Hi, next project: a motorised equatorial mount head for people who travel with a small telescope and are fed up with lugging counterweights. It has to carry an 8 kg telescope with no counterweight, centre of gravity up to 70 mm above the underside of its dovetail bar. The head should weigh under 4 kg and stand no taller than 280 mm at any setting, telescope off, so that it fits our padded case. It's for sites from 15 to 80 degrees latitude, with at least 15 degrees of azimuth adjustment. People set up alone, in the dark, in gloves and in dew, so help them to level it and find the pole. Setting the latitude with the telescope on must take no more than 1.5 N m by hand. Both axes should turn right round at any of those latitudes, and if the power dies the telescope must stay put.

It sits on our tripod head: 100 mm across, with a 3/8-16 centre stud or three M6 screws from below on a 60 mm circle. It takes the common 44 mm dovetail bar with 75 degree flanks. Some customers will still add our counterweight bar (M12 x 1.75 stud, 10 mm long, 2 kg at 200 mm), so leave a place for it. Power is our 12 V, 3 A supply with the 5.5 x 2.1 mm plug. It also needs to work with our hand controller (6P6C plug), a 3.5 mm camera release, USB-C and a phone.

We'd make about 400 a year, and parts plus labour need to stay under 900 euros. Remember that we're a small milling and turning shop: there's no money for dies or special cutters, and two people do all the assembly.

# The design

**What an unbalanced telescope does to the axes**

The bar's underside ends up 77.5 mm from the right ascension (RA) axis, so the telescope's centre of gravity is 147.5 mm out. 8 kg is 78.5 N, and 78.5 x 0.1475 = 11.6 N m. The saddle and the declination gear add about 0.4 N m, so I design for 12 N m on the RA axis, and sideways on everything below it. The declination (DEC) axis is easier, because the user balances the telescope about it by sliding the bar.

**A gear that needs no balance**

A worm and wheel is cheap and locks itself. But on a 70 mm wheel, 12 N m is about 340 N on a tooth or two, and the running clearance shows as a jump whenever the load changes side. A strain wave gear shares the load over many teeth and has very little backlash. I buy two complete size 14 units, 100:1, with crossed roller bearings that also carry the telescope. They are rated for 10 N m, with a 14 N m average limit. So the worst pose lies above the rating but inside the average limit. A larger gear would restore that margin at more mass and cost. Whether this one lasts stays open: its life at 12 N m and tracking speed has to be worked out from the maker's data, and the larger gear fitted if it falls short.

**Keeping the head short, and up when the power dies**

A strain wave gear can be driven backwards by the load, so RA needs a brake that closes without current. The obvious layout is two separate drive units, each with its motor in line. With a 20 mm motor, an 18 mm brake and units as wide as their 74 mm rings, the DEC axis would lie about 140 mm from the latitude pivot, and the saddle's corner would reach about 308 mm at its highest. A 0.1 N m brake would also hold only 0.1 x 100 = 10 N m.

Instead, one housing takes both drives. The RA motor lies beside its axis under the DEC motor, and a toothed belt from 16 to 64 teeth makes RA 400:1. The brake then holds 0.1 x 400 = 40 N m. A stalled 0.14 N m motor gives at most 56 N m, which is above the gear's 36 N m peak for repeated use but below its 70 N m momentary limit. As a telescope may hit the tripod more than once, the controller must limit the motor to 36 / 400 = 0.09 N m. The DEC axis comes to 103 mm from the pivot.

The DEC motor drives its gear directly, without a belt, which saves money. With no brake it would stay put only while the bar is balanced, so it has one too, which holds 0.1 x 100 = 10 N m. The 44 mm above the RA motor are too few for a brake behind a 34 mm motor of 0.26 N m. So DEC takes RA's 20 mm motor and 18 mm brake, on a shaft 2 mm longer. A bar slid to within 50 mm of balance leaves 78.5 x 0.05 = 3.9 N m, or 0.04 N m at the motor before friction, out of its 0.14 N m. Both motors and the board turn with the housing, so no internal wire crosses a joint.

**Swinging through 80 degrees with one knob**

Two bolts pushing on a lug from opposite sides would be simple. But a lug 34 mm from the pivot moves 2 x 34 x sin 40° = 44 mm over the range, which means long bolts worked in turns. I use one M8 x 1 screw between a swivel pin in the cheeks and a barrel nut in the tilt block's lug. Both turn, so the screw never binds, and it pushes and pulls.

The worst place is 90 degrees, where the screw's line passes 14.5 mm from the pivot: 12 N m / 14.5 mm = 830 N. With greased friction of 0.15, the knob needs 830 x (0.16 + 0.64 + 0.75) mm = 1.3 N m for the thread's lead, its friction and the thrust face. The fine thread locks itself. An M5 pivot screw then clamps the cheeks onto the block through 1 mm acetal washers. A 6 mm dowel in grooves of both cheeks stops the travel at 10 and 90 degrees.

**Aiming in azimuth without tipping**

The azimuth plate turns on a centre pivot over the 100 mm base disc. Two thumb screws work against a fixed post 39 mm out, and two lever studs in slots stop the plate at 10 degrees either way, then clamp it.

While the levers are slack, the telescope can tip the plate about its rim. At worst, with the RA axis upright, its weight acts 25.5 + 147.5 = 173 mm from the centre, which makes 78.5 x (0.173 - 0.05) = 9.7 N m. A disc spring under the pivot's flange presses the plate down with about 530 N, good for 530 x 0.05 = 26 N m, and the greased plate still slides.

A bubble level sits in the plate. Unlit, it would need a torch in the dark, so a small red battery lamp on the near cheek shines down on it. A green laser on the RA axis points at the pole, and three screws reached from outside align it.

**Holding the bar with a stock cutter**

The saddle has one fixed lip and a 74 mm jaw, which a knob pushes along two shoulder screws. At 400 N of clamping, friction of 0.15 on two flanks holds 120 N against the telescope's 78.5 N. That is 1.5 times the weight, too little for a grip in dew, so the jaw has a 30 mm knob instead of a 20 mm one. The same finger force then clamps 1.5 times as hard and holds 180 N, or 120 N if dew lowers the friction to 0.10.

A 75 degree cutter would be a special, so the flanks are cut at 76. The bar then bears along its lower edges, with a gap of under 0.2 mm at the top of the lip. With the jaw open, the mouth at the saddle's ends is 44.3 mm, so the bar drops in with little to spare, or is tipped in under the fixed lip.

**Cut from stock, because 400 a year won't pay for dies**

The housing, end plate, cheeks, plate, block, saddle and jaw are milled from 6061 aluminium. That asks for round inside corners, stock drill sizes and parallel faces to hold. The base disc, cup and drive rings are turned first, with the seats that must run true cut in one chucking, then drilled. All are anodised against dew.

Hand screws, centre pivot and shaft are turned from 303 stainless steel. The swivel pin and barrel nut are brass, which runs well against the steel screw. The pivot bush and nut are blackened free-cutting steel. A groove in the cup and pockets in the saddle save mass, and the groove has drain holes.

Gears, motors, belt, pulleys, 625 bearings, levers, level, lamp, laser, disc spring and all standard fasteners are bought. The board stands 10 mm behind the port wall.

**An order that two people can follow**

1. Fit laser and aerial in the housing. Hang the RA motor with its bracket and belt loosely in the wall's slot.
2. Slide the RA gear, ring and pulley into the slack belt, bolt them on and tighten the belt.
3. Bolt on the DEC drive. Plug in the board outside, slide it in last and close the end plate.
4. Add cup, tilt block, stop pin, nut, latitude screw, swivel pin and knob. Close the washers and cheeks round them, and fit the pivot.
5. Lay the disc spring and centre pivot in the azimuth plate, screw it under the cheeks, stick the lamp above the level, set the head on the base disc with its post and turn the pivot in from below. Fit levers, thumb screws and saddle.

**Check against the brief**

- 8 kg without counterweight: the 12 N m on RA is inside the gear's 14 N m average limit, but above its 10 N m rating. Gear life at full load is to be worked out, and the grip on the bar tested.
- Mass under 4 kg: estimated at 3.42 kg, to be weighed.
- Height under 280 mm: met. The saddle's corner reaches 93 + √(160² + 86.5²) = 275 mm at worst.
- Latitude 15 to 80 degrees: met, 10 to 90. Azimuth 15 degrees: met, 20.
- Latitude by hand: met at 1.3 N m with a greased thread. A dry one goes over 1.5 N m, so it needs regreasing.
- Full turns: met for the bare saddle from 15 degrees up. With the pivot 70 mm up, a saddle turned to the underside would reach the base below about 25 degrees. At 15 degrees its corner would dip to 70 + 54 x sin 15° - 91 x cos 15° = -4 mm, and the azimuth plate's top is at 16 mm. So the cheeks carry the pivot at 93 mm, and the corner passes at 19 mm. Below 15 degrees the controller is to keep it clear, using a tilt sensor. Missed with a long telescope, which can reach the tripod at higher latitudes too: how far each axis may then turn has to be worked out, and the model has no such limits. Would the buyer accept controller limits for long telescopes?
- Staying put without power: met on both axes. RA's brake holds 40 N m against 12 N m, and DEC's holds 10 N m against 3.9 N m with the bar 50 mm out of balance. The DEC motor's 0.14 N m is to be tested on a cold gear.
- Tripod: met, for M6 screws that enter no more than 9 mm. Dovetail bar: it fits, and the grip on its lower edges is to be tested.
- Counterweight: met. 3.9 N m gives about 25 N/mm² in the end plate. The socket is blind, so studs over 12 mm bottom in it.
- Supply: estimated at 1.7 + 4 / 12 = 2.0 A of the 3 A, with the 4 W brake on DEC, to be tested. Controller, camera and USB-C sockets and an aerial for the phone are fitted. The board's circuit, with its radio and tilt sensor, isn't in the model yet and has to be designed, then tried with the hand controller.
- Levelling and finding the pole: met by the level with its lamp, and the laser. At 5 mW the laser is in class 3R, so where it may be sold and used has to be settled before release, or a weaker one fitted.
- Gloves and dew: to be tested, since the sockets aren't sealed and need caps. Missed at the pivot screw, which takes a 4 mm hex key before the latitude can be set: it needs a hand lever instead.
- 900 euros: not costed. Stock cutters, no dies, and a DEC drive without belt serve it. The second brake counts against it, and its cost has to be worked out.

design.py (build123d, millimetres) builds the pieces and their assembly, and ends with product, the parts list, where each made piece names the folder of its shop programs. Its other words: bodies: what moves as one, the first standing still; joins: how the copies of a body hold; joints: a tree, each at 0 in the pose drawn; flexible: thin and springy; stops: copies that meet at the end of a range; loops: pins that close a linkage; couples: gears, screws, belts and cables; followers: pushed along until they touch; springs: their two ends; cables: drawn only; order: each copy with the way it comes from, and how far; show: about six seconds of the product at work; stands: false if it is held, hung or bolted down; mounted: what a wall, door or bench holds; carries: the load of its use; yearly: how many are made in a year; spec: the ratings, loads, sizes and flows of such a product. Part 1 of 2:

FILE: design.py
"""Strain wave equatorial telescope mount for 8 kg. The housing turns about the RA axis with both motors and the board."""
import math

from build123d import *


LATITUDE = 41
LATITUDES, AZIMUTH = (10, 90), 10
PIVOT_X, PIVOT_Z = 25.5, 93  # high enough for the saddle to pass over the base at 15 degrees

# Threads, holes and fits
PITCH = {2: 0.4, 3: 0.5, 4: 0.7, 5: 0.8, 6: 1, 12: 1.75}
CLEAR = {2: 2.4, 3: 3.4, 4: 4.5, 5: 5.5, 6: 6.6}
COUNTERBORE = {2: 4.4, 3: 6, 5: 9, 6: 12}
COUNTERSINK = 2.24  # times the thread, ISO 10642
FINE = 1  # pitch of the latitude screw and the centre pivot
PLAY, EDGE = 0.05, 0.5

# Base
BASE_D, BASE_T, PLATE_T = 100, 9, 7
DECK = BASE_T + PLATE_T
TRIPOD_D, TRIPOD_PITCH, TRIPOD_PCD, TRIPOD_M = 9.525, 25.4 / 16, 60, 6  # tripod face: 3/8-16 UNC and three M6
CENTRE_D, CENTRE_H, CENTRE_M, CENTRE_L, CENTRE_FLANGE, CENTRE_SLOT = 20, 6.5, 16, 8.5, (26, 2.5), (2.5, 1.5)
DISC_D, DISC_BORE, DISC_T, DISC_FREE, DISC_FITTED = 40, 20.4, 1, 2.3, 2  # DIN 2093 C 40: its 530 N keep the greased plate flat while the levers are slack
DISC_SEAT_D, DISC_SEAT_Z = DISC_D + 0.6, CENTRE_H - DISC_FITTED
RELIEF_W, RELIEF_DEEP = 2, 0.8  # behind turned threads
POST_X, POST_D, POST_H, POST_M, POST_THREAD, POST_SLOT = 39, 12, 16, 6, 9, (1.5, 1.5)
LOCK_R, LOCK_M, LOCK_SLOT, WASHER_T = 40, 5, 5.6, 1  # the far lever and thumb screw face the near ones
LOCK_SWEEP = AZIMUTH - math.degrees((LOCK_SLOT - LOCK_M) / 2 / LOCK_R)
NOTCH_X, NOTCH_Y, NOTCH_R = 28, 27, 3.5
LEVEL_AT, LEVEL_D, LEVEL_H = (19, -37), 8, 5.5
LEVEL_LAMP, LEVEL_LAMP_Z = (24, 34, 8), 40  # on the near cheek, above the level
STUD_L, STUD_THREAD, STUD_COLLAR_D, STUD_COLLAR_H = 16, 11, 8, 2.5
SPLINE_D, SPLINE_H = 7, 4.5
LEVER_D, LEVER_L, LEVER_T, LEVER_H, LEVER_BLEND, LEVER_SINK = 9.5, 16.5, 4.5, 9, 2.5, 2
THUMB_Z = 20.5
THUMB = (6, 30, 9, 13, 18.5, 5)  # thread and its length, neck and its length, head and its length

# Cheeks and tilt block
CHEEK_Y, CHEEK_T, CHEEK_R, CHEEK_EDGE, CHEEK_ROUND = 15, 10, 20, 0.8, 4.5
TOE, KNEE_Z, TAIL, HEEL_X = (-34.5, 27.5), 34, (56.5, 70), 45.5
CHEEK_SCREWS_X, CHEEK_THREAD = (-14, 14, 28), 10.5
DIMPLE_D, DIMPLE_R, DIMPLE_DEEP, DIMPLE_EDGE = 7.5, 13, 1.5, 0.35
SQUARE, SQUARE_R, SQUARE_H, SQUARE_PLAY = 11, 3, 6.5, 0.1
PIVOT_D, PIVOT_L, PIVOT_M, PRESS_D, PRESS_L = 8, 14, 5, 8.05, 3.5
FRICTION_D, FRICTION_BORE, FRICTION_T = 23, 8.3, 1
STOP_R, STOP_D, STOP_L, GROOVE_W, GROOVE_DEEP = 15, 6, 40, 6.4, 5.5  # a dowel through the block, shut in between the grooves of both cheeks
BLOCK_W = 2 * (CHEEK_Y - FRICTION_T)
BLOCK_FACE, BLOCK_H, BLOCK_SHOULDER, BLOCK_BLEND = 20.5, 50, 13, 4.5
BLOCK_SCREW_Z, BLOCK_GRIP, BLOCK_SLOT = 17, 10, 10
LUG_ARM, LUG_R, NUT_D = 34, 8, 10
NUT_L, SWIVEL_L = BLOCK_W - 0.4, 2 * CHEEK_Y - 0.6
NUT_BODY_D, NUT_STEP = 12, 8  # behind its near end the nut is thicker, to leave metal beside the thread
NUT_SEAT = BLOCK_W / 2 + NUT_STEP + 0.2

# Latitude screw and knob
SCREW_M, SCREW_REACH = 8, 62  # from the swivel pin to the tip
SWIVEL_X, SWIVEL_D, SWIVEL_AF, SWIVEL_FLAT, TRUNNION_D, TRUNNION_L = 46, 14, 11, 14, 8, 4.5
COLLAR_D, COLLAR_T, END_PLAY, SHANK_IN, FLAT_DEEP, FLAT_L = 11, 2.5, 0.15, 14, 0.5, 6
KNOB_M, KNOB_THREAD = 4, 8.5  # a screw in the shank's end holds the knob against the pull of the load
COLLAR_Z = SCREW_REACH - SWIVEL_AF / 2
KNOB_Z = SCREW_REACH + SWIVEL_AF / 2 + END_PLAY
KNOB_D, KNOB_T, KNOB_HUB_D, KNOB_HUB_L, KNOB_SET_Z, KNOB_TURN = 44, 8, 22, 11, 7.5, 20
LOBE_R, VALLEY_R = 3, 12
NOSE_D, NOSE_L = 12, 2

# Strain wave gear: size 14 flat unit, 8 x M3 on both circles, Oldham input hub with bore 5 H7 and two set screws
GEAR_D, GEAR_H, GEAR_PCD, GEAR_SCREWS, GEAR_RATIO = 70, 12, 64, 8, 100
OUTPUT_D, OUTPUT_Z, OUTPUT_PCD, REGISTER = 50, 16.5, 44, 1
INPUT_D, INPUT_Z, INPUT_SET_Z, INPUT_ROOM = 14.6, 21.5, 18.3, (16, 5.5)
RING_D, RING_H = 74, 9
SEAT_Z = RING_H - REGISTER
SPIGOT_D, SPIGOT_H = 58, 2
CUP_H, CUP_EDGE = 23, 2.5
CUP_BORE, CUP_FACE = 70.6, 18.5
CUP_GRIP, CUP_MOAT = 11, (53, 67, 4)  # screw grip; inner and outer diameter and floor of the lightening groove
DRAIN_D, DRAIN_R = 2.5, 32  # the groove drains whichever way round the cup is fitted

# Housing: x = 0 on the RA face, z = 0 on the RA axis
BODY_L, BODY_W, BODY_TOP, BODY_BOTTOM, BODY_R, BODY_CORNER, BODY_EDGE, FACET = 79, 83, 38, -47, 17, 2, 1.5, 13.5
BODY_X = BLOCK_FACE + CUP_FACE + OUTPUT_Z + SEAT_Z
DEC_X = -BODY_L / 2
RA_WALL, SIDE_WALL, FRONT_WALL, TOP_WALL, ROOM_CUT, ROOM_R, TIGHT_R, TIGHT_Z = 4.5, 3, 6, 6, 9.3, 10.2, 6.2, 11.7
END_T, BOSS_D, BOSS_H, BOSS_EDGE, SEAM = 6, 24, 6, 2, 0.3
WEIGHT_M, WEIGHT_RELIEF, WEIGHT_FLOOR = 12, (12.4, 3.15), 1.5  # blind socket for a counterweight shaft with up to 12 mm of M12
END_THREAD, END_POCKET = 8.5, 2.5
END_SCREWS = [(x, side * y) for x, y in ((-3.3, 37.5), (-71.6, 34.1)) for side in (-1, 1)]
END_SINK = 1.6  # the two heads by the RA face are sunk, and pass over the base at the lowest latitude
PORT_X = -15
BUTTON_AT, USB_AT, JACK_AT, MODULAR_AT, POWER_AT = (PORT_X, 25.5), (PORT_X - 1, 15), (PORT_X, 2.5), (PORT_X, -13.2), (PORT_X, -31.5)
BUTTON_D, JACK_D, POWER_D, USB, MODULAR, MODULAR_R, PORT_PLAY = 7.6, 6, 7.6, (3.2, 9), (16, 13.6), 1.1, 0.4
ROUND_PORTS = [(BUTTON_AT, BUTTON_D + 2 * PORT_PLAY), (JACK_AT, JACK_D + PORT_PLAY), (POWER_AT, POWER_D + PORT_PLAY)]
LAMP_D, LAMPS = 2, [(-7, z) for z in (21, -3.5, -24)]
BOARD_SCREWS, SCREW_SINK = [(-12, 9), (-12, -24), (-57.5, 26.5), (-57.5, -41.5)], 1.5
BOARD_X, BOARD_Z, BOARD_T, BOARD_R, STANDOFF_L = (-61.5, -5.8), (-45.5, 31), 1.6, 2, 10
PORT_H = STANDOFF_L + SIDE_WALL
JACK_BODY, JACK_TIP_D = (9, 7.4, 9), 3.8  # the tip of the 14 mm long 3.5 mm plug enters a hole in the board
CONTACT_D, CONTACT_PITCH = 0.45, 1.02  # 6P6C
PEG_D, PEGS = 3.2, [(4.9, side * 5.08) for side in (-1, 1)]  # of the modular socket
PLUGS = {"dec": (-57.5, -2), "ra": (-57.5, -21), "laser": (-57.5, -33.5), "brake": (-31.3, -18.3), "dec brake": (-57.5, 12)}  # on the board's back, each with its red lead on pin 1
PLUG_SERIES, PLUG_PITCH = {"dec": "XH", "ra": "XH", "laser": "PH", "brake": "XH", "dec brake": "XH"}, {"XH": 2.5, "PH": 2}  # JST; the laser's plug doesn't mate with the brakes' 12 V headers, and both brakes open together
RADIO_AT = (-41, 19.5)
LASER_D, LASER_L, LASER_NOSE, LASER_HOLE = 8, 22, 5.5, 8.6  # on the RA axis, with its back clear of the DEC brake
HOLDER_D, HOLDER_T, HOLDER_PCD, HOLDER_SINK, CORD, HOLDER_GAP = 20, 5, 15, 2, 2, 1.6  # three screws tip the laser's holder on an O-ring, 2 degrees each way
AERIAL_AT, SMA_HOLE, SMA_D, SMA_PITCH, SMA_OUT, SMA_IN, SMA_GRIP, SMA_NUT = (-50, 15), 6.5, 6.35, 25.4 / 36, 8, 10, 4.5, (7.9, 1.8)  # RP-SMA bulkhead socket, 1/4-36

# Drives: NEMA 17 motors, GT2 belt, 625 bearings
MOTOR_S, MOTOR_P, MOTOR_PILOT, MOTOR_CORNER, BRAKE_D, BRAKE_L = 42.3, 31, 22, 4.5, 32, 18
MOTOR_L, MOTOR_CAPS, SHAFT_L = {"RA": 20, "DEC": 20}, {"RA": (5, 6), "DEC": (5, 6)}, {"RA": 22, "DEC": 24}
SHAFT_D, SHAFT_FLAT, LEAD_L, LEAD_D, LEAD_PITCH = 5, 15, 4, 1.2, 1.3
LEAD_Z = {axis: MOTOR_CAPS[axis][1] / 2 - length for axis, length in MOTOR_L.items()}
MOTOR_WEB, MOTOR_ROOM = 4, 54.5
BELT_PITCH, BELT_TEETH, BELT_W, BELT_CENTRES, PINION_TEETH, PULLEY_TEETH = 2, 73, 6, 28.852, 16, 64
PULLEY_FACE, PULLEY_HUB_D, PULLEY_HUB_L, BELT_X, SET_L = 7, 13, 6, -11, 4
RA_MOTOR_X, RA_MOTOR_Y = -28.5, 17
RA_MOTOR_Z = -math.sqrt(BELT_CENTRES**2 - RA_MOTOR_Y**2)
BRACKET_S, BRACKET_R, FOOT_W, FOOT_T, FOOT_H, FOOT_PITCH, FOOT_Z = 42, 3, 23, 6, 17, 13, 11.5
TONGUE_W, TONGUE_H, TAKE_UP, SLACK = 7, 2.5, 0.8, 2.2  # the foot's tongue slides in a slot of the wall and keeps the motor square
SLOT_Z = RA_MOTOR_Z + (SLACK - TAKE_UP) / 2
FOOT_Y = BODY_W / 2 - SIDE_WALL - RA_MOTOR_Y
BEARING_D, BEARING_W, BEARING_Z, HUB_D, HUB_Z, LIP_D = 16, 5, -4.5, 26, -6, 13.5
CLIP_D, CLIP_W, SHOULDER_D, SHOULDER_T, SPACER_L = 16.8, 1.1, 7.5, 2, 3
CLIP_Z = BEARING_Z + 2 * BEARING_W
RA_SHAFT = (BELT_X - PULLEY_FACE / 2 - PULLEY_HUB_L, SEAT_Z + INPUT_Z)

# Saddle
SADDLE_L, SADDLE_W, SADDLE_H, SADDLE_R, SADDLE_EDGE = 100, 66, 25, 7, 0.8
DOVETAIL_W, DOVETAIL_H, CHANNEL_Y = 44, 9, 24.5  # for the 44 mm Vixen-style dovetail bar
DOVETAIL_ANGLE = 76  # the bar's 75 degrees by a stock cutter
FLOOR_Z, LIP = SADDLE_H - DOVETAIL_H, DOVETAIL_H / math.tan(math.radians(DOVETAIL_ANGLE))
SADDLE_POCKET_X, SADDLE_POCKET, SADDLE_SKIN = 40.5, (11, 34, 5), 3
JAW_L, JAW_R, JAW_Z, JAW_GAP, JAW_PLAY, CLAMP_Z = 74, 3.5, 3, 2.5, 0.2, 10.5
GUIDE_X, GUIDE_D, GUIDE_L, GUIDE_M, GUIDE_SEAT = 29, 8, 30, 6, 10  # the shoulders stand in bored seats, which take the jaw's tipping
JAW_T = (SADDLE_W - DOVETAIL_W) / 2
JAW_OPEN = GUIDE_L - GUIDE_SEAT - JAW_GAP - JAW_T
SPRING_X, SPRING_D, SPRING_WIRE, SPRING_FREE, SPRING_COILS, SPRING_POCKET, SPRING_SEATS = 8.5, 5.5, 0.5, 23, 10, 6, (3, 7)
SPRING_L = JAW_GAP + sum(SPRING_SEATS)
CLAMP, CLAMP_THREAD, GUIDE_THREAD = (6, 26, 12, 8, 30, 10), 16.5, 12.5  # sizes as for the thumb screw

UP, DOWN = (Align.CENTER, Align.CENTER, Align.MIN), (Align.CENTER, Align.CENTER, Align.MAX)
FLIP = Rot(180, 0, 0)


def polar(r, angle):
    return r * math.cos(math.radians(angle)), r * math.sin(math.radians(angle))


def circle_of(pcd, count, start=0):
    return [polar(pcd / 2, start + k * 360 / count) for k in range(count)]


GEAR_HOLES = circle_of(GEAR_PCD, GEAR_SCREWS, 180 / GEAR_SCREWS)
CUP_HOLES = circle_of(OUTPUT_PCD, GEAR_SCREWS, 180 / GEAR_SCREWS)
SADDLE_HOLES = [p for p in circle_of(OUTPUT_PCD, GEAR_SCREWS) if abs(p[0]) > 1]  # none under the lips
MOTOR_HOLES = circle_of(MOTOR_P * math.sqrt(2), 4, 45)
HOLDER_HOLES = circle_of(HOLDER_PCD, 3, 60)
TRIPOD_HOLES = circle_of(TRIPOD_PCD, 3, 60)
LOCK_HOLES = circle_of(2 * LOCK_R, 2, -90)
CHEEK_HOLES = [(x, side * (CHEEK_Y + CHEEK_T / 2)) for side in (-1, 1) for x in CHEEK_SCREWS_X]
DIMPLES = [(PIVOT_X + x, PIVOT_Z + z) for x, z in circle_of(2 * DIMPLE_R, 6)]
SWIVEL_Z = PIVOT_Z - LUG_ARM * math.cos(math.radians(LATITUDE))


def nut_from_swivel(latitude):
    x, z = polar(LUG_ARM, 270 - latitude)
    return Vector(PIVOT_X + x - SWIVEL_X, PIVOT_Z + z - SWIVEL_Z)


def drilled(d, depth):
    """A blind hole that ends in the drill's point."""
    Hole(d / 2, depth)
    with Locations((0, 0, -depth)):
        Cone(0, d / 2, 0.3 * d, align=DOWN, mode=Mode.SUBTRACT)


def tapped(d, depth):
    """A blind thread, with two pitches of core hole under it."""
    Hole(d / 2, depth)
    drilled(d - PITCH[d], depth + 2 * PITCH[d])


def set_screw_holes(z):
    with Locations(Pos(0, 0, z) * Rot(-90, 0, 0), Pos(0, 0, z) * Rot(0, 90, 0)):
        Cylinder(3 / 2, INPUT_D, align=UP, mode=Mode.SUBTRACT)  # M3


def turned(*outline):
    """Revolves (diameter, z) corners about z; a third number chamfers that corner."""
    with BuildSketch(Plane.XZ) as half:
        Polygon(*[(p[0] / 2, p[1]) for p in outline], align=None)
        for d, z, size in (p for p in outline if len(p) == 3):
            chamfer(half.vertices().sort_by_distance((d / 2, z))[0], size)
    revolve(half.sketch, Axis.Z)


def arc_slot(r, middle, sweep, width):
    SlotArc(Edge.make_three_point_arc(*[polar(r, middle + k * sweep) for k in (-1, 0, 1)]), width)


def rims(shape, axis):
    """The outer edges of both faces that lie across the axis."""
    faces = shape.faces().filter_by(axis).sort_by(axis)
    return faces[0].outer_wire().edges() + faces[-1].outer_wire().edges()


def tangent(point, centre, r, side):
    way = Vector(point) - Vector(centre)
    return Vector(centre) + way.normalized().rotate(Axis.Z, side * math.degrees(math.acos(r / way.length))) * r


def near(sketch, *points):
    return [sketch.vertices().sort_by_distance(p)[0] for p in points]


# ---------------------------------------------------------------- base
def make_base_disc():
    with BuildPart() as disc:
        Cylinder(BASE_D / 2, BASE_T, align=UP)
        chamfer(disc.edges().filter_by(GeomType.CIRCLE), EDGE)
        for d, points in ((CENTRE_M, [(0, 0)]), (TRIPOD_M, TRIPOD_HOLES), (LOCK_M, LOCK_HOLES)):
            with Locations(*points):
                Hole(d / 2)
        with Locations(Pos(POST_X, 0) * FLIP):
            CounterSinkHole(CLEAR[POST_M] / 2, COUNTERSINK * POST_M / 2 + 0.2, counter_sink_angle=90)
    return disc.part


def make_centre_pivot():
    root, journal, flange, top = CENTRE_M - 2 * RELIEF_DEEP, CENTRE_D - PLAY, CENTRE_FLANGE[0], CENTRE_H + CENTRE_FLANGE[1]
    with BuildPart() as pivot:
        turned((0, -CENTRE_L), (CENTRE_M, -CENTRE_L, RELIEF_DEEP), (CENTRE_M, -RELIEF_W), (root, -RELIEF_W), (root, 0), (journal, 0), (journal, CENTRE_H), (flange, CENTRE_H), (flange, top, EDGE), (0, top))
        Hole(TRIPOD_D / 2)
        with Locations((0, 0, -CENTRE_L)):  # a screwdriver turns it in from under the base disc
            Box(flange, *CENTRE_SLOT, align=UP, mode=Mode.SUBTRACT)
    return pivot.part


def make_azimuth_post():
    with BuildPart() as post:
        turned((0, 0), (POST_D, 0), (POST_D, POST_H, EDGE), (0, POST_H))
        with Locations(FLIP):
            tapped(POST_M, POST_THREAD)
        with Locations((0, 0, POST_H)):  # a screwdriver holds it while its screw is tightened
            Box(POST_D, *POST_SLOT, align=DOWN, mode=Mode.SUBTRACT)
    return post.part


def make_azimuth_plate():
    with BuildPart() as plate:
        with BuildSketch() as outline:
            Circle(BASE_D / 2)
            with Locations(*[(NOTCH_X + BASE_D / 4, side * (NOTCH_Y + BASE_D / 4)) for side in (-1, 1)]):
                Rectangle(BASE_D / 2, BASE_D / 2, mode=Mode.SUBTRACT)  # room for the thumb screws' heads
            fillet([v for v in outline.vertices() if abs(v.Y) > 1], NOTCH_R)
        extrude(amount=PLATE_T)
        chamfer(plate.edges().group_by(Axis.Z)[-1], EDGE)
        with Locations((0, 0, PLATE_T)):
            CounterBoreHole(CENTRE_D / 2, DISC_SEAT_D / 2, PLATE_T - DISC_SEAT_Z)
        with BuildSketch():
            arc_slot(POST_X, 0, AZIMUTH + 1, POST_D + 1)
            for angle in (90, 270):
                arc_slot(LOCK_R, angle, LOCK_SWEEP, LOCK_SLOT)
        extrude(amount=PLATE_T, mode=Mode.SUBTRACT)
        with Locations((*LEVEL_AT, PLATE_T)):
            Hole(LEVEL_D / 2 + PLAY, LEVEL_H)
        with Locations(*[Pos(*p) * FLIP for p in CHEEK_HOLES]):
            CounterSinkHole(CLEAR[5] / 2, COUNTERSINK * 5 / 2 + 0.2, counter_sink_angle=90)
    return plate.part


def knurled_screw(d, length, neck_d, neck_l, head_d, head_l):
    top = neck_l + head_l
    with BuildPart() as screw:
        turned((0, -length), (d, -length, EDGE), (d, 0), (neck_d, 0), (neck_d, neck_l), (head_d, neck_l, EDGE), (head_d, top, EDGE), (0, top))
    return screw.part


def make_thumb_screw():
    return knurled_screw(*THUMB)

# ---------------------------------------------------------------- latitude
def make_near_cheek():
    """Drawn as seen from the side, with its inner face on z = 0."""
    pivot, knee = (PIVOT_X, PIVOT_Z), (PIVOT_X - CHEEK_R, KNEE_Z)
    with BuildPart() as cheek:
        with BuildSketch() as outline:
            with BuildLine():
                side = Polyline((knee[0], PIVOT_Z), knee, TOE, (TOE[0], DECK), (HEEL_X, DECK), TAIL, tangent(TAIL, pivot, CHEEK_R, 1))
                ThreePointArc(side @ 1, (PIVOT_X, PIVOT_Z + CHEEK_R), side @ 0)
            make_face()
            fillet(near(outline, knee, TOE, TAIL), CHEEK_ROUND)
        extrude(amount=CHEEK_T, dir=(0, 0, 1))
        chamfer([e for e in rims(cheek, Axis.Z) if e.center().Y > DECK + 1], CHEEK_EDGE)
        with Locations(*[(*p, CHEEK_T) for p in DIMPLES]):
            drilled(DIMPLE_D, DIMPLE_DEEP)
            Cone(DIMPLE_D / 2, DIMPLE_D / 2 + DIMPLE_EDGE, DIMPLE_EDGE, align=DOWN, mode=Mode.SUBTRACT)
        with BuildSketch(Plane.XY.offset(CHEEK_T)):
            with Locations(pivot):
                RectangleRounded(SQUARE + 2 * SQUARE_PLAY, SQUARE + 2 * SQUARE_PLAY, SQUARE_R)
        extrude(amount=-SQUARE_H, mode=Mode.SUBTRACT)
        with BuildSketch():  # the stop pin's groove
            with Locations(pivot):
                arc_slot(STOP_R, 180 - sum(LATITUDES) / 2, (LATITUDES[1] - LATITUDES[0]) / 2 - math.degrees((GROOVE_W - STOP_D) / 2 / STOP_R), GROOVE_W)
        extrude(amount=GROOVE_DEEP, dir=(0, 0, 1), mode=Mode.SUBTRACT)
        for d, at in ((PIVOT_D, pivot), (THUMB[0], (POST_X, THUMB_Z))):
            with Locations(at):
                Hole(d / 2)
        with Locations((SWIVEL_X, SWIVEL_Z)):
            Hole(TRUNNION_D / 2, TRUNNION_L + 0.5)
        with Locations(*[Pos(x, DECK, CHEEK_T / 2) * Rot(90, 0, 0) for x in CHEEK_SCREWS_X]):
            tapped(5, CHEEK_THREAD)
    return cheek.part


def make_far_cheek():
    return make_near_cheek().mirror(Plane.XY)


def square_bush(bore, *seat):
    with BuildPart() as bush:
        turned((0, -PIVOT_L), (PIVOT_D - PLAY, -PIVOT_L, EDGE), *seat, (0, 0))
        with BuildSketch():
            RectangleRounded(SQUARE, SQUARE, SQUARE_R)
        extrude(amount=SQUARE_H)
        Hole(bore / 2)
    return bush.part


def make_pivot_bush():
    with BuildPart() as bush:
        add(square_bush(CLEAR[PIVOT_M], (PIVOT_D - PLAY, 0)))
        with Locations((0, 0, SQUARE_H)):
            Hole(COUNTERBORE[PIVOT_M] / 2, PIVOT_M)
    return bush.part


def make_pivot_nut():
    return square_bush(PIVOT_M, (PIVOT_D - PLAY, -PRESS_L - EDGE), (PRESS_D, -PRESS_L), (PRESS_D, 0))


def ring(outside, bore, height):
    with BuildPart() as part:
        Cylinder(outside / 2, height, align=UP)
        Hole(bore / 2)
    return part.part


def make_friction_washer():
    return ring(FRICTION_D, FRICTION_BORE, FRICTION_T)

def block_slot():
    """The floor of the tilt block's slot: it clears the latitude screw at both ends of its swing."""
    slopes = [180 + latitude + math.degrees(math.atan2(nut_from_swivel(latitude).Y, nut_from_swivel(latitude).X)) for latitude in LATITUDES]
    corner = Vector(0, -LUG_ARM) + Vector(polar(BLOCK_SLOT / 2 / math.cos(math.radians(slopes[1] - slopes[0]) / 2), sum(slopes) / 2 + 90))
    return [corner - Vector(polar(2 * LUG_R, slopes[0])), corner, corner + Vector(polar(60, slopes[1]))]


def make_tilt_block():
    """Drawn as seen from the side, about its pivot, with the RA axis along -x."""
    top, lug = BLOCK_H / 2, Vector(0, -LUG_ARM)
    flank = -math.degrees(math.asin((CHEEK_R - LUG_R) / LUG_ARM))
    with BuildPart() as block:
        with BuildSketch() as outline:
            with BuildLine():
                front = Polyline((-LUG_R, -LUG_ARM), (-LUG_R, -top), (-BLOCK_FACE, -top), (-BLOCK_FACE, top), (-BLOCK_SHOULDER, top), tangent((-BLOCK_SHOULDER, top), (0, 0), CHEEK_R, -1))
                back = Line(polar(CHEEK_R, flank), lug + polar(LUG_R, flank))
                ThreePointArc(front @ 1, (CHEEK_R, 0), back @ 0)
                ThreePointArc(back @ 1, lug + (0, -LUG_R), front @ 0)
            make_face()
            fillet(near(outline, (-LUG_R, -top), (-BLOCK_SHOULDER, top)), BLOCK_BLEND)
        extrude(amount=BLOCK_W / 2, both=True)
        chamfer([e for e in rims(block, Axis.Z) if e.center().X > -BLOCK_FACE + 1], CHEEK_EDGE)
        with BuildSketch():
            floor = block_slot()
            Polygon(*floor[::-1], (floor[0].X, -2 * LUG_ARM), (floor[2].X, -2 * LUG_ARM), align=None)
        extrude(amount=BLOCK_SLOT / 2, both=True, mode=Mode.SUBTRACT)
        Hole(PIVOT_D / 2)
        with Locations((-STOP_R, 0)):
            Hole(STOP_D / 2)
        with Locations(Pos(0, -LUG_ARM, -BLOCK_W / 2) * FLIP):
            CounterBoreHole(NUT_D / 2, NUT_BODY_D / 2, NUT_SEAT)
        with Locations(*[Pos(BLOCK_GRIP - BLOCK_FACE, side * BLOCK_SCREW_Z) * Rot(0, 90, 0) for side in (-1, 1)]):
            Hole(CLEAR[6] / 2, BLOCK_GRIP)
            Cylinder(COUNTERBORE[6] / 2, 2 * CHEEK_R, align=UP, mode=Mode.SUBTRACT)
        with Locations((BLOCK_GRIP - BLOCK_FACE, BLOCK_SCREW_Z)):  # the upper counterbore is open to the top
            Box(2 * CHEEK_R, CHEEK_R, COUNTERBORE[6], align=(Align.MIN, Align.MIN, Align.CENTER), mode=Mode.SUBTRACT)
    return block.part


def make_barrel_nut():
    half, body, end = NUT_L / 2, NUT_BODY_D - PLAY, NUT_D - PLAY
    with BuildPart() as nut:
        turned((0, -half), (body, -half, EDGE), (body, NUT_STEP, 0.3), (end, NUT_STEP), (end, half, EDGE), (0, half))
        Cylinder(SCREW_M / 2, 2 * NUT_D, rotation=(0, 90, 0), mode=Mode.SUBTRACT)
    return nut.part


def make_swivel_pin():
    half, end, d = SWIVEL_L / 2, CHEEK_Y + TRUNNION_L, TRUNNION_D - PLAY
    with BuildPart() as pin:
        turned((0, -end), (d, -end, EDGE), (d, -half), (SWIVEL_D, -half), (SWIVEL_D, half), (d, half), (d, end, EDGE), (0, end))
        with Locations(*[(side * (SWIVEL_AF + SWIVEL_D) / 2, 0) for side in (-1, 1)]):
            Box(SWIVEL_D, SWIVEL_D, SWIVEL_FLAT, mode=Mode.SUBTRACT)  # thrust faces
        Cylinder(SCREW_M / 2, 2 * SWIVEL_D, rotation=(0, 90, 0), mode=Mode.SUBTRACT)
    return pin.part


def make_latitude_screw():
    """M8 x 1 from the tip on z = 0 to the relief."""
    collar, end, root, d = COLLAR_Z - COLLAR_T, KNOB_Z + SHANK_IN, SCREW_M - 2 * RELIEF_DEEP, SCREW_M - PLAY
    with BuildPart() as screw:
        turned((0, 0), (SCREW_M, 0, RELIEF_DEEP), (SCREW_M, collar - RELIEF_W), (root, collar - RELIEF_W), (root, collar), (COLLAR_D, collar), (COLLAR_D, COLLAR_Z), (d, COLLAR_Z), (d, end, EDGE), (0, end))
        with Locations((0, 0, KNOB_Z + KNOB_SET_Z)):
            with PolarLocations(SCREW_M - FLAT_DEEP, 2, angular_range=180):
                Box(SCREW_M, SCREW_M, FLAT_L, mode=Mode.SUBTRACT)  # flats for the set screws
        with Locations((0, 0, end)):
            tapped(KNOB_M, KNOB_THREAD)
    return screw.part


def make_latitude_knob():
    reach = KNOB_D / 2 - LOBE_R
    scoop = (VALLEY_R**2 + reach**2 - math.sqrt(2) * VALLEY_R * reach - LOBE_R**2) / (2 * LOBE_R + math.sqrt(2) * reach - 2 * VALLEY_R)  # radius of the hollow that touches two lobes
    with BuildPart() as knob:
        turned((0, 0), (NOSE_D, 0), (NOSE_D, NOSE_L), (KNOB_HUB_D, NOSE_L, EDGE), (KNOB_HUB_D, KNOB_HUB_L), (0, KNOB_HUB_L))
        with BuildSketch(Plane.XY.offset(KNOB_HUB_L)):
            with BuildLine():
                for angle in range(0, 360, 90):
                    lobes = [Vector(polar(reach, angle + a)) for a in (0, 0, 90)]
                    touch = [at + (Vector(polar(VALLEY_R + scoop, angle + a)) - at).normalized() * LOBE_R for at, a in zip(lobes, (-45, 45, 45))]
                    ThreePointArc(touch[0], polar(KNOB_D / 2, angle), touch[1])
                    ThreePointArc(touch[1], polar(VALLEY_R, angle + 45), touch[2])
            make_face()
        lobed = extrude(amount=KNOB_T, dir=(0, 0, 1), mode=Mode.PRIVATE)
        add(lobed.chamfer(EDGE, None, lobed.edges().group_by(Axis.Z)[-1]))
        Hole(SCREW_M / 2, SHANK_IN)
        with Locations((0, 0, KNOB_HUB_L + KNOB_T)):
            CounterSinkHole(CLEAR[KNOB_M] / 2, COUNTERSINK * KNOB_M / 2 + 0.2, counter_sink_angle=90)
        with Locations(*[Pos(0, 0, KNOB_SET_Z) * Rot(0, 0, angle) * Rot(0, 90, 0) for angle in (0, 90)]):
            Cylinder(2, KNOB_HUB_D, align=UP, mode=Mode.SUBTRACT)  # M4
    return knob.part


# ---------------------------------------------------------------- head
def make_ra_cup():
    floor = CUP_FACE + REGISTER
    with BuildPart() as cup:
        turned((0, 0), (RING_D, 0, CUP_EDGE), (RING_D, CUP_H, EDGE), (CUP_BORE, CUP_H), (CUP_BORE, floor), (OUTPUT_D + PLAY, floor), (OUTPUT_D + PLAY, CUP_FACE),
               (INPUT_ROOM[0], CUP_FACE), (INPUT_ROOM[0], CUP_FACE - INPUT_ROOM[1]), (0, CUP_FACE - INPUT_ROOM[1]))
        with BuildSketch(Plane.XY.offset(CUP_MOAT[2])):
            Circle(CUP_MOAT[1] / 2)
            Circle(CUP_MOAT[0] / 2, mode=Mode.SUBTRACT)
        extrude(amount=CUP_H, mode=Mode.SUBTRACT)
        with Locations(*[Pos(*p) * FLIP for p in CUP_HOLES]):
            CounterBoreHole(CLEAR[3] / 2, COUNTERBORE[3] / 2, CUP_FACE - CUP_GRIP)
        with Locations((BLOCK_SCREW_Z, 0), (-BLOCK_SCREW_Z, 0)):
            Hole(3)  # M6
        with Locations((DRAIN_R, 0), (-DRAIN_R, 0)):
            Hole(DRAIN_D / 2, CUP_MOAT[2])
    return cup.part


def ring_rim():
    """Corners that both rings share, from the spigot round to the gear's seat."""
    return [(SPIGOT_D - PLAY, -SPIGOT_H, EDGE), (SPIGOT_D - PLAY, 0), (RING_D, 0), (RING_D, RING_H, EDGE), (GEAR_D + PLAY, RING_H), (GEAR_D + PLAY, SEAT_Z)]


def make_dec_ring():
    face = SEAT_Z - MOTOR_WEB
    with BuildPart() as plate:
        turned(*ring_rim(), (MOTOR_PILOT + PLAY, SEAT_Z), (MOTOR_PILOT + PLAY, face), (MOTOR_ROOM, face), (MOTOR_ROOM, -SPIGOT_H))
        with Locations(*GEAR_HOLES):
            Hole(CLEAR[3] / 2)
        with Locations(*[(*p, SEAT_Z) for p in MOTOR_HOLES]):
            CounterSinkHole(CLEAR[3] / 2, COUNTERSINK * 3 / 2, counter_sink_angle=90)
    return plate.part


def make_ra_ring():
    with BuildPart() as plate:
        turned(*ring_rim(), (BEARING_D, SEAT_Z, 0.3), (BEARING_D, CLIP_Z + CLIP_W), (CLIP_D, CLIP_Z + CLIP_W), (CLIP_D, CLIP_Z), (BEARING_D, CLIP_Z), (BEARING_D, BEARING_Z),
               (LIP_D, BEARING_Z), (LIP_D, HUB_Z), (HUB_D, HUB_Z, EDGE), (HUB_D, -SPIGOT_H))
        with Locations(*GEAR_HOLES):
            Hole(CLEAR[3] / 2)
    return plate.part


def make_ra_shaft():
    low, high = RA_SHAFT
    with BuildPart() as shaft:
        turned((0, low), (SHAFT_D, low, 0.3), (SHAFT_D, CLIP_Z), (SHOULDER_D, CLIP_Z), (SHOULDER_D, CLIP_Z + SHOULDER_T), (SHAFT_D, CLIP_Z + SHOULDER_T), (SHAFT_D, high, 0.3), (0, high))
        with Locations(*[(0, SHAFT_D - FLAT_DEEP, z) for z in RA_SHAFT]):
            Box(SHAFT_D, SHAFT_D, 2 * FLAT_L, mode=Mode.SUBTRACT)
    return shaft.part


def make_spacer():
    return ring(SHOULDER_D, SHAFT_D + 2 * PLAY, SPACER_L)


def make_motor_bracket():
    with BuildPart() as bracket:
        with BuildSketch() as plate:
            with Locations((0, FOOT_Y)):
                Rectangle(BRACKET_S, FOOT_Y + BRACKET_S / 2, align=(Align.CENTER, Align.MAX))
            fillet(plate.vertices().group_by(Axis.Y)[0], BRACKET_R)
            Circle(MOTOR_PILOT / 2 + PLAY, mode=Mode.SUBTRACT)
            with Locations(*MOTOR_HOLES):
                Circle(CLEAR[3] / 2, mode=Mode.SUBTRACT)
        extrude(amount=MOTOR_WEB)
        with Locations((0, FOOT_Y - FOOT_T / 2)):
            Box(FOOT_W, FOOT_T, FOOT_H, align=UP)
        with BuildSketch(Plane((0, FOOT_Y, FOOT_Z), x_dir=(1, 0, 0), z_dir=(0, 1, 0))):
            SlotCenterToCenter(FOOT_PITCH, TONGUE_W - PLAY)
        extrude(amount=TONGUE_H)
        with Locations(*[Pos(side * FOOT_PITCH / 2, FOOT_Y, FOOT_Z) * Rot(-90, 0, 0) for side in (-1, 1)]):
            Hole(2, FOOT_T)  # M4
    return bracket.part


def make_laser_holder():
    with BuildPart() as holder:
        add(ring(HOLDER_D, LASER_D + 2 * PLAY, HOLDER_T))
        with Locations(*HOLDER_HOLES):
            Hole(2 / 2)  # M2
        with Locations(Pos(0, 0, HOLDER_T / 2) * Rot(0, 90, 0)):
            Cylinder(3 / 2, HOLDER_D, align=UP, mode=Mode.SUBTRACT)  # M3
    return holder.part


def body_outline():
    with BuildSketch() as outline:
        Rectangle(BODY_L, BODY_W, align=(Align.MAX, Align.CENTER))
        fillet(outline.vertices().group_by(Axis.X)[0], BODY_R)
        chamfer(outline.vertices().group_by(Axis.X)[-1], BODY_CORNER)
    return outline.sketch


def room_outline(r):
    with BuildSketch() as room:
        with Locations((-RA_WALL, 0)):
            Rectangle(BODY_L - RA_WALL - FRONT_WALL, BODY_W - 2 * SIDE_WALL, align=(Align.MAX, Align.CENTER))
        chamfer(room.vertices().group_by(Axis.X)[0], ROOM_CUT)  # leaves metal for the end plate's screws
        fillet([v for v in room.vertices() if v.X < DEC_X], ROOM_R)
        fillet(room.vertices().group_by(Axis.X)[-1], r)
    return room.sketch


def make_housing():
    port_side = Plane.XZ.offset(BODY_W / 2)
    ra_face = Plane((0, 0, 0), x_dir=(0, 0, -1), z_dir=(1, 0, 0))
    with BuildPart() as housing:
        extrude(Pos(0, 0, BODY_BOTTOM) * body_outline(), BODY_TOP - BODY_BOTTOM)
        chamfer(housing.edges().group_by(Axis.Z)[-1], BODY_EDGE)
        for side in (-1, 1):  # a facet on each upper corner
            split(bisect_by=Plane((-FACET, side * BODY_W / 2, BODY_TOP), z_dir=(1, side, math.sqrt(2))), keep=Keep.BOTTOM)
        extrude(Pos(0, 0, BODY_BOTTOM) * room_outline(ROOM_R), BODY_TOP - TOP_WALL - BODY_BOTTOM, mode=Mode.SUBTRACT)
        extrude(Pos(0, 0, BODY_BOTTOM) * room_outline(TIGHT_R), TIGHT_Z - BODY_BOTTOM, mode=Mode.SUBTRACT)  # flat seats for the standoffs
        for seat in (Plane((DEC_X, 0, BODY_TOP)), ra_face):
            with BuildSketch(seat):
                Circle(SPIGOT_D / 2)
                with Locations(*GEAR_HOLES):
                    Circle(3 / 2)  # M3
            extrude(amount=-TOP_WALL - 1, mode=Mode.SUBTRACT)
        with BuildSketch(port_side):
            for at, d in ROUND_PORTS:
                with Locations(at):
                    Circle(d / 2)
            with Locations(USB_AT):
                SlotOverall(USB[1] + PORT_PLAY, USB[0] + PORT_PLAY, rotation=90)
            with Locations(MODULAR_AT):
                RectangleRounded(MODULAR[0] + PORT_PLAY, MODULAR[1] + PORT_PLAY, MODULAR_R + PORT_PLAY / 2)
            with Locations(*LAMPS):
                Circle(LAMP_D / 2)
        extrude(amount=-PORT_H, mode=Mode.SUBTRACT)
        with Locations(port_side):
            with Locations(*BOARD_SCREWS):
                CounterBoreHole(CLEAR[2] / 2, COUNTERBORE[2] / 2, SCREW_SINK, SIDE_WALL + 1)
        with BuildSketch(Plane.XZ.offset(-BODY_W / 2)):
            with Locations((RA_MOTOR_X + FOOT_Z, SLOT_Z)):
                SlotCenterToCenter(FOOT_PITCH + TAKE_UP + SLACK, TONGUE_W, rotation=90)  # the bracket slides to tighten the belt
            with Locations(AERIAL_AT):
                Circle(SMA_HOLE / 2)
        extrude(amount=SIDE_WALL + 1, mode=Mode.SUBTRACT)
        with Locations(Pos(-BODY_L, 0, 0) * Rot(0, -90, 0)):
            Hole(LASER_HOLE / 2, FRONT_WALL)
            with Locations(*HOLDER_HOLES):
                CounterBoreHole(CLEAR[2] / 2, COUNTERBORE[2] / 2, HOLDER_SINK, FRONT_WALL)
        with Locations(*[(*p, BODY_BOTTOM) for p in END_SCREWS]):
            tapped(3, END_THREAD)
    return housing.part


def make_end_plate():
    """Its seam lies on z = 0."""
    with BuildPart() as plate:
        extrude(body_outline(), -END_T)
        chamfer(plate.edges().group_by(Axis.Z)[0], BODY_EDGE)
        chamfer(plate.edges().group_by(Axis.Z)[-1], SEAM)
        extrude(room_outline(ROOM_R), -END_POCKET, mode=Mode.SUBTRACT)
        with Locations((DEC_X, 0, WEIGHT_FLOOR)):
            Cylinder(BOSS_D / 2, WEIGHT_FLOOR + END_T + BOSS_H, align=DOWN)
        chamfer(plate.edges().group_by(Axis.Z)[0], BOSS_EDGE)
        with Locations((DEC_X, 0)):
            Cylinder(WEIGHT_M / 2, END_T + BOSS_H, align=DOWN, mode=Mode.SUBTRACT)
            Cylinder(WEIGHT_RELIEF[0] / 2, WEIGHT_RELIEF[1], align=DOWN, mode=Mode.SUBTRACT)
        with Locations(*END_SCREWS):
            Hole(CLEAR[3] / 2)
        with Locations(*[(*p, -END_T) for p in END_SCREWS[:2]]):
            Hole(COUNTERBORE[3] / 2, END_SINK)
    return plate.part

def make_board():
    with BuildPart() as board:
        with BuildSketch():
            with Locations((sum(BOARD_X) / 2, sum(BOARD_Z) / 2)):
                RectangleRounded(BOARD_X[1] - BOARD_X[0], BOARD_Z[1] - BOARD_Z[0], BOARD_R)
            with Locations(*BOARD_SCREWS):
                Circle(CLEAR[2] / 2, mode=Mode.SUBTRACT)
            with Locations(JACK_AT):
                Circle(JACK_TIP_D / 2, mode=Mode.SUBTRACT)
            with Locations(MODULAR_AT), Locations(*PEGS):
                Circle(PEG_D / 2, mode=Mode.SUBTRACT)
        extrude(amount=BOARD_T)
    return board.part


# ---------------------------------------------------------------- saddle
def make_saddle():
    half, seat = DOVETAIL_W / 2, DOVETAIL_W / 2 - JAW_GAP
    with BuildPart() as saddle:
        with BuildSketch():
            RectangleRounded(SADDLE_L, SADDLE_W, SADDLE_R)
        extrude(amount=SADDLE_H)
        chamfer(rims(saddle, Axis.Z), SADDLE_EDGE)
        with BuildSketch(Plane.YZ):
            Polygon((-half, FLOOR_Z), (CHANNEL_Y, FLOOR_Z), (CHANNEL_Y, SADDLE_H), (LIP - half, SADDLE_H), align=None)
        extrude(amount=SADDLE_L / 2, both=True, mode=Mode.SUBTRACT)
        with BuildSketch(Plane.XY.offset(JAW_Z)):  # notch for the jaw
            with Locations((0, seat + SADDLE_W / 2)):
                RectangleRounded(JAW_L + 2 * JAW_PLAY, SADDLE_W, JAW_R)
        extrude(amount=SADDLE_H, mode=Mode.SUBTRACT)
        with BuildSketch(Plane.XY.offset(SADDLE_SKIN)):
            with Locations((SADDLE_POCKET_X, 0), (-SADDLE_POCKET_X, 0)):
                RectangleRounded(*SADDLE_POCKET)
        extrude(amount=FLOOR_Z - SADDLE_SKIN, mode=Mode.SUBTRACT)
        Hole((OUTPUT_D + PLAY) / 2, REGISTER)
        Hole(INPUT_ROOM[0] / 2, REGISTER + INPUT_ROOM[1])
        with Locations(*[(*p, REGISTER + CUP_GRIP) for p in SADDLE_HOLES]):
            Hole(CLEAR[3] / 2, CUP_GRIP)
            Cylinder(COUNTERBORE[3] / 2, FLOOR_Z, align=UP, mode=Mode.SUBTRACT)
        with Locations(Pos(0, seat, CLAMP_Z) * Rot(-90, 0, 0)):
            tapped(CLAMP[0], CLAMP_THREAD)
            with GridLocations(2 * GUIDE_X, 0, 2, 1):
                Hole(GUIDE_D / 2, GUIDE_SEAT)
                tapped(GUIDE_M, GUIDE_SEAT + GUIDE_THREAD)
            with GridLocations(2 * SPRING_X, 0, 2, 1):
                Hole(SPRING_POCKET / 2, SPRING_SEATS[0])
    return saddle.part

def make_jaw():
    """Its inner face lies on y = 0, at the saddle's heights."""
    with BuildPart() as jaw:
        with BuildSketch(Plane.YZ):
            Polygon((0, JAW_Z + JAW_PLAY), (JAW_T, JAW_Z + JAW_PLAY), (JAW_T, SADDLE_H), (-LIP, SADDLE_H), (0, FLOOR_Z), align=None)
        extrude(amount=JAW_L / 2, both=True)
        with BuildSketch() as plan:  # the inner corners clear those of the notch
            with Locations((0, (JAW_T - LIP) / 2)):
                Rectangle(JAW_L, JAW_T + LIP)
            chamfer(plan.vertices().group_by(Axis.Y)[0], LIP + 0.7 * JAW_R)
        extrude(amount=SADDLE_H, mode=Mode.INTERSECT)
        with Locations(Pos(0, 0, CLAMP_Z) * Rot(90, 0, 0)):
            Hole(CLEAR[CLAMP[0]] / 2)
            with GridLocations(2 * GUIDE_X, 0, 2, 1):
                Hole(GUIDE_D / 2 + PLAY)
            with GridLocations(2 * SPRING_X, 0, 2, 1):
                Hole(SPRING_POCKET / 2, SPRING_SEATS[1])
    return jaw.part


def make_clamp_knob():
    return knurled_screw(*CLAMP)


def make_jaw_spring():
    return ring(SPRING_D, SPRING_D - 2 * SPRING_WIRE, SPRING_L)


# ---------------------------------------------------------------- bought parts
def socket(z, across, depth):
    with BuildSketch(Plane.XY.offset(z)) as key:
        RegularPolygon(across / 2, 6, major_radius=False)
    extrude(key.sketch, -depth, mode=Mode.SUBTRACT)


def make_screw(standard, d, length):
    head, high, key = {"ISO4762": {3: (5.5, 3, 2.5), 5: (8.5, 5, 4), 6: (10, 6, 5)}, "ISO7380": {3: (5.7, 1.65, 2), 4: (7.6, 2.2, 2.5)}, "ISO7045": {2: (4, 1.6, 0), 3: (5.6, 2.4, 0)},
                       "ISO10642": {3: (6.72, 0, 2), 4: (8.96, 0, 2.5), 5: (11.2, 0, 3), 6: (13.44, 0, 4)}, "ISO4026": {3: (3, 0, 1.5), 4: (4, 0, 2)}}[standard][d]
    crown = {"ISO4762": [(d, 0), (head, 0), (head, high, d / 12)], "ISO10642": [(d, (d - head) / 2), (head, 0)], "ISO4026": [(d, 0)]}.get(standard, [(d, 0), (head, 0), (head, high)])
    with BuildPart() as screw:
        turned((0, -length), (d, -length, 0.12 * d), *crown, (0, high))
        if standard in ("ISO7380", "ISO7045"):
            fillet(screw.edges().group_by(Axis.Z)[-1], (0.85 if key else 0.55) * high)
        if key:
            socket(high, key, d / 2)
        else:
            with Locations(*[Pos(0, 0, high) * Rot(0, 0, angle) for angle in (0, 90)]):
                Box(d, d / 4, high, mode=Mode.SUBTRACT)
    return screw.part


def make_guide_screw():
    with BuildPart() as screw:
        turned((0, -11), (GUIDE_M, -11, EDGE), (GUIDE_M, -2.6), (4.58, -2.6), (4.58, 0), (GUIDE_D - 0.03, 0), (GUIDE_D - 0.03, GUIDE_L), (13, GUIDE_L), (13, GUIDE_L + 5.5, EDGE), (0, GUIDE_L + 5.5))
        socket(GUIDE_L + 5.5, 4, 3.3)
    return screw.part


def make_stop_pin():
    with BuildPart() as pin:
        turned((0, 0), (STOP_D - 0.64, 0), (STOP_D, 1.2), (STOP_D, STOP_L, 0.3), (0, STOP_L))
    return pin.part


def make_hexagon(d, across, height, turn=0):
    """A nut or standoff."""
    with BuildPart() as nut:
        with BuildSketch():
            RegularPolygon(across / 2, 6, major_radius=False, rotation=turn)
            Circle(d / 2, mode=Mode.SUBTRACT)
        extrude(amount=height)
    return nut.part


def make_disc_spring():
    with BuildPart() as spring:
        turned((DISC_D, 0), (DISC_D, DISC_T), (DISC_BORE, DISC_FITTED), (DISC_BORE, DISC_FITTED - DISC_T))
    return spring.part


def make_lever_stud():
    """The ratchet lever's spline and spring are left undrawn"""
    top = STUD_COLLAR_H + SPLINE_H
    with BuildPart() as stud:
        turned((0, -STUD_L), (LOCK_M, -STUD_L, EDGE), (LOCK_M, 0), (STUD_COLLAR_D, 0), (STUD_COLLAR_D, STUD_COLLAR_H), (SPLINE_D - PLAY, STUD_COLLAR_H), (SPLINE_D - PLAY, top), (0, top))
        with Locations((0, 0, top)):
            tapped(3, SPLINE_H + 0.5)
    return stud.part


def make_lock_lever():
    with BuildPart() as lever:
        with BuildSketch() as outline:
            Circle(LEVER_D / 2)
            with Locations((-LEVER_L / 2, 0)):
                RectangleRounded(LEVER_L, LEVER_T, LEVER_T / 3)
            fillet(near(outline, (-LEVER_D / 2, LEVER_T / 2), (-LEVER_D / 2, -LEVER_T / 2)), LEVER_BLEND)
        extrude(amount=LEVER_H)
        chamfer(rims(lever, Axis.Z), EDGE)
        Hole(SPLINE_D / 2, SPLINE_H + 0.2)
        with Locations((0, 0, LEVER_H)):
            CounterBoreHole(CLEAR[3] / 2, COUNTERBORE[3] / 2, LEVER_SINK)
    return lever.part


def make_circlip():
    with BuildPart() as clip:
        with BuildSketch():
            Circle(CLIP_D / 2)
            with Locations((0, -0.4)):
                Circle(CLIP_D / 2 - 1.6, mode=Mode.SUBTRACT)
            Rectangle(4.2, CLIP_D, align=(Align.CENTER, Align.MAX), mode=Mode.SUBTRACT)
            with Locations((-3.6, -5.3), (3.6, -5.3)):
                Circle(1.5)
                Circle(0.85, mode=Mode.SUBTRACT)
        extrude(amount=1)
    return clip.part


def make_level():
    with BuildPart() as level:
        turned((0, 0), (LEVEL_D, 0), (LEVEL_D, LEVEL_H, EDGE), (0, LEVEL_H))
    return level.part


def make_level_lamp():
    """Drawn as seen from the side, with its back on z = 0; the LED looks down at the level."""
    wide, high, thick = LEVEL_LAMP
    with BuildPart() as lamp:
        with BuildSketch():
            with Locations((0, high / 2)):
                RectangleRounded(wide, high, 4)
        extrude(amount=thick)
        chamfer(lamp.edges().group_by(Axis.Z)[-1], EDGE)
        with Locations((0, high / 2, thick)):
            Cylinder(5, 1, align=UP)  # switch
        with Locations(Pos(0, 0, thick / 2) * Rot(90, 0, 0)):
            Cylinder(2.5, 3, align=UP)  # LED
    return lamp.part


def make_gear_housing():
    with BuildPart() as case:
        turned((INPUT_D + 0.2, 0), (GEAR_D, 0, 0.3), (GEAR_D, GEAR_H, 0.3), (OUTPUT_D + 0.2, GEAR_H), (OUTPUT_D + 0.2, 2), (INPUT_D + 0.2, 2))
        with Locations(*GEAR_HOLES):
            Hole(CLEAR[3] / 2)
    return case.part


def make_gear_output():
    with BuildPart() as output:
        turned((INPUT_D + 0.2, 2.1), (OUTPUT_D, 2.1), (OUTPUT_D, OUTPUT_Z, 0.3), (INPUT_D + 0.2, OUTPUT_Z))
        with Locations(*[(*p, OUTPUT_Z) for p in circle_of(OUTPUT_PCD, GEAR_SCREWS)]):
            Hole(3 / 2, 6)
    return output.part


def make_wave_generator():
    with BuildPart() as hub:
        turned((SHAFT_D, 1), (INPUT_D, 1), (INPUT_D, INPUT_Z), (SHAFT_D, INPUT_Z))
        set_screw_holes(INPUT_SET_Z)
    return hub.part


def motor_block(top, length):
    with BuildPart() as block:
        with Locations((0, 0, top)):
            Box(MOTOR_S, MOTOR_S, length, align=DOWN)
        chamfer(block.edges().filter_by(Axis.Z), MOTOR_CORNER)
        Hole(SHAFT_D / 2 + 0.1, length - top)
    return block.part


def make_motor_caps(axis):
    front, rear = MOTOR_CAPS[axis]
    with BuildPart() as caps:
        add([ring(MOTOR_PILOT, SHAFT_D + 0.2, 2), motor_block(0, front), motor_block(rear - MOTOR_L[axis], rear)])
        with Locations(*MOTOR_HOLES):
            Hole(3 / 2, 4.5)
    return caps.part


def make_motor_stator(axis):
    return motor_block(-MOTOR_CAPS[axis][0], MOTOR_L[axis] - sum(MOTOR_CAPS[axis]))


def make_motor_shaft(axis, behind=0):
    low, high = 1 - MOTOR_L[axis] - behind, SHAFT_L[axis]
    with BuildPart() as shaft:
        turned((0, low), (SHAFT_D, low), (SHAFT_D, high, 0.3), (0, high))
        with Locations((0, SHAFT_D - FLAT_DEEP, high)):
            Box(SHAFT_D, SHAFT_D, SHAFT_FLAT, align=DOWN, mode=Mode.SUBTRACT)
    return shaft.part


def make_motor_leads(axis):
    with BuildPart() as leads:
        with Locations(*[Pos(k * LEAD_PITCH, -MOTOR_S / 2, LEAD_Z[axis]) * Rot(90, 0, 0) for k in (-1.5, -0.5, 0.5, 1.5)]):
            Cylinder(LEAD_D / 2, LEAD_L, align=UP)
    return leads.part


def make_motor_brake():
    with BuildPart() as brake:
        turned((0, 0), (BRAKE_D, 0, EDGE), (BRAKE_D, BRAKE_L), (SHAFT_D, BRAKE_L), (SHAFT_D, 0.8), (0, 0.8))
    return brake.part


def pitch_r(teeth):
    return teeth * BELT_PITCH / (2 * math.pi)


def make_pulley(teeth, flange):
    """GT2 pulley; the hub's end lies on z = 0."""
    tip = pitch_r(teeth) - 0.254
    with BuildPart() as pulley:
        with BuildSketch(Plane.XY.offset(PULLEY_HUB_L + flange)):
            Circle(tip)
            with PolarLocations(tip, teeth):
                SlotOverall(1.5, 1.2, mode=Mode.SUBTRACT)
        extrude(amount=PULLEY_FACE)
        Cylinder(PULLEY_HUB_D / 2, PULLEY_HUB_L + flange, align=UP)
        if flange:
            with Locations((0, 0, PULLEY_HUB_L + flange + PULLEY_FACE)):
                Cylinder(PULLEY_HUB_D / 2, flange, align=UP)
        Hole(SHAFT_D / 2)
        set_screw_holes(PULLEY_HUB_L / 2)
    return pulley.part


def make_belt():
    """Round the large pulley at the origin; drawn by its back and lands, without teeth"""
    with BuildPart() as belt:
        with BuildSketch():
            for grow, mode in ((0.376, Mode.ADD), (-0.254, Mode.SUBTRACT)):
                big, small = pitch_r(PULLEY_TEETH) + grow, pitch_r(PINION_TEETH) + grow
                angle = math.degrees(math.acos((big - small) / BELT_CENTRES))
                a, b = polar(big, angle), Vector(BELT_CENTRES, 0) + polar(small, angle)
                with BuildLine():
                    ThreePointArc(a, (-big, 0), (a[0], -a[1]))
                    ThreePointArc(b, (BELT_CENTRES + small, 0), (b.X, -b.Y))
                    Line(a, b)
                    Line((a[0], -a[1]), (b.X, -b.Y))
                make_face(mode=mode)
        extrude(amount=BELT_W / 2, both=True)
    return belt.part


def make_power_socket():
    with BuildPart() as jack:
        Box(9, 9, 8, align=UP)
        turned((0, 0), (POWER_D, 0), (POWER_D, PORT_H, 0.3), (5.8, PORT_H), (5.8, 3.5), (2, 3.5), (2, PORT_H - 1, EDGE), (0, PORT_H - 1))
        with BuildSketch(Plane.XY.offset(3.5)):
            Circle(2.9)
            Circle(1, mode=Mode.SUBTRACT)
        extrude(amount=PORT_H, mode=Mode.SUBTRACT)
    return jack.part


def make_modular_socket():
    with BuildPart() as jack:
        with BuildSketch():
            RectangleRounded(*MODULAR, MODULAR_R)
        extrude(amount=PORT_H)
        with BuildSketch(Plane.XY.offset(PORT_H)):  # mouth of the 6P6C plug, with its latch
            for x, long, wide in ((-1, 7, 9.9), (3.2, 1.6, 6.2), (4.7, 1.6, 4)):
                with Locations((x, 0)):
                    Rectangle(long, wide)
        extrude(amount=2 - PORT_H, mode=Mode.SUBTRACT)
    return jack.part
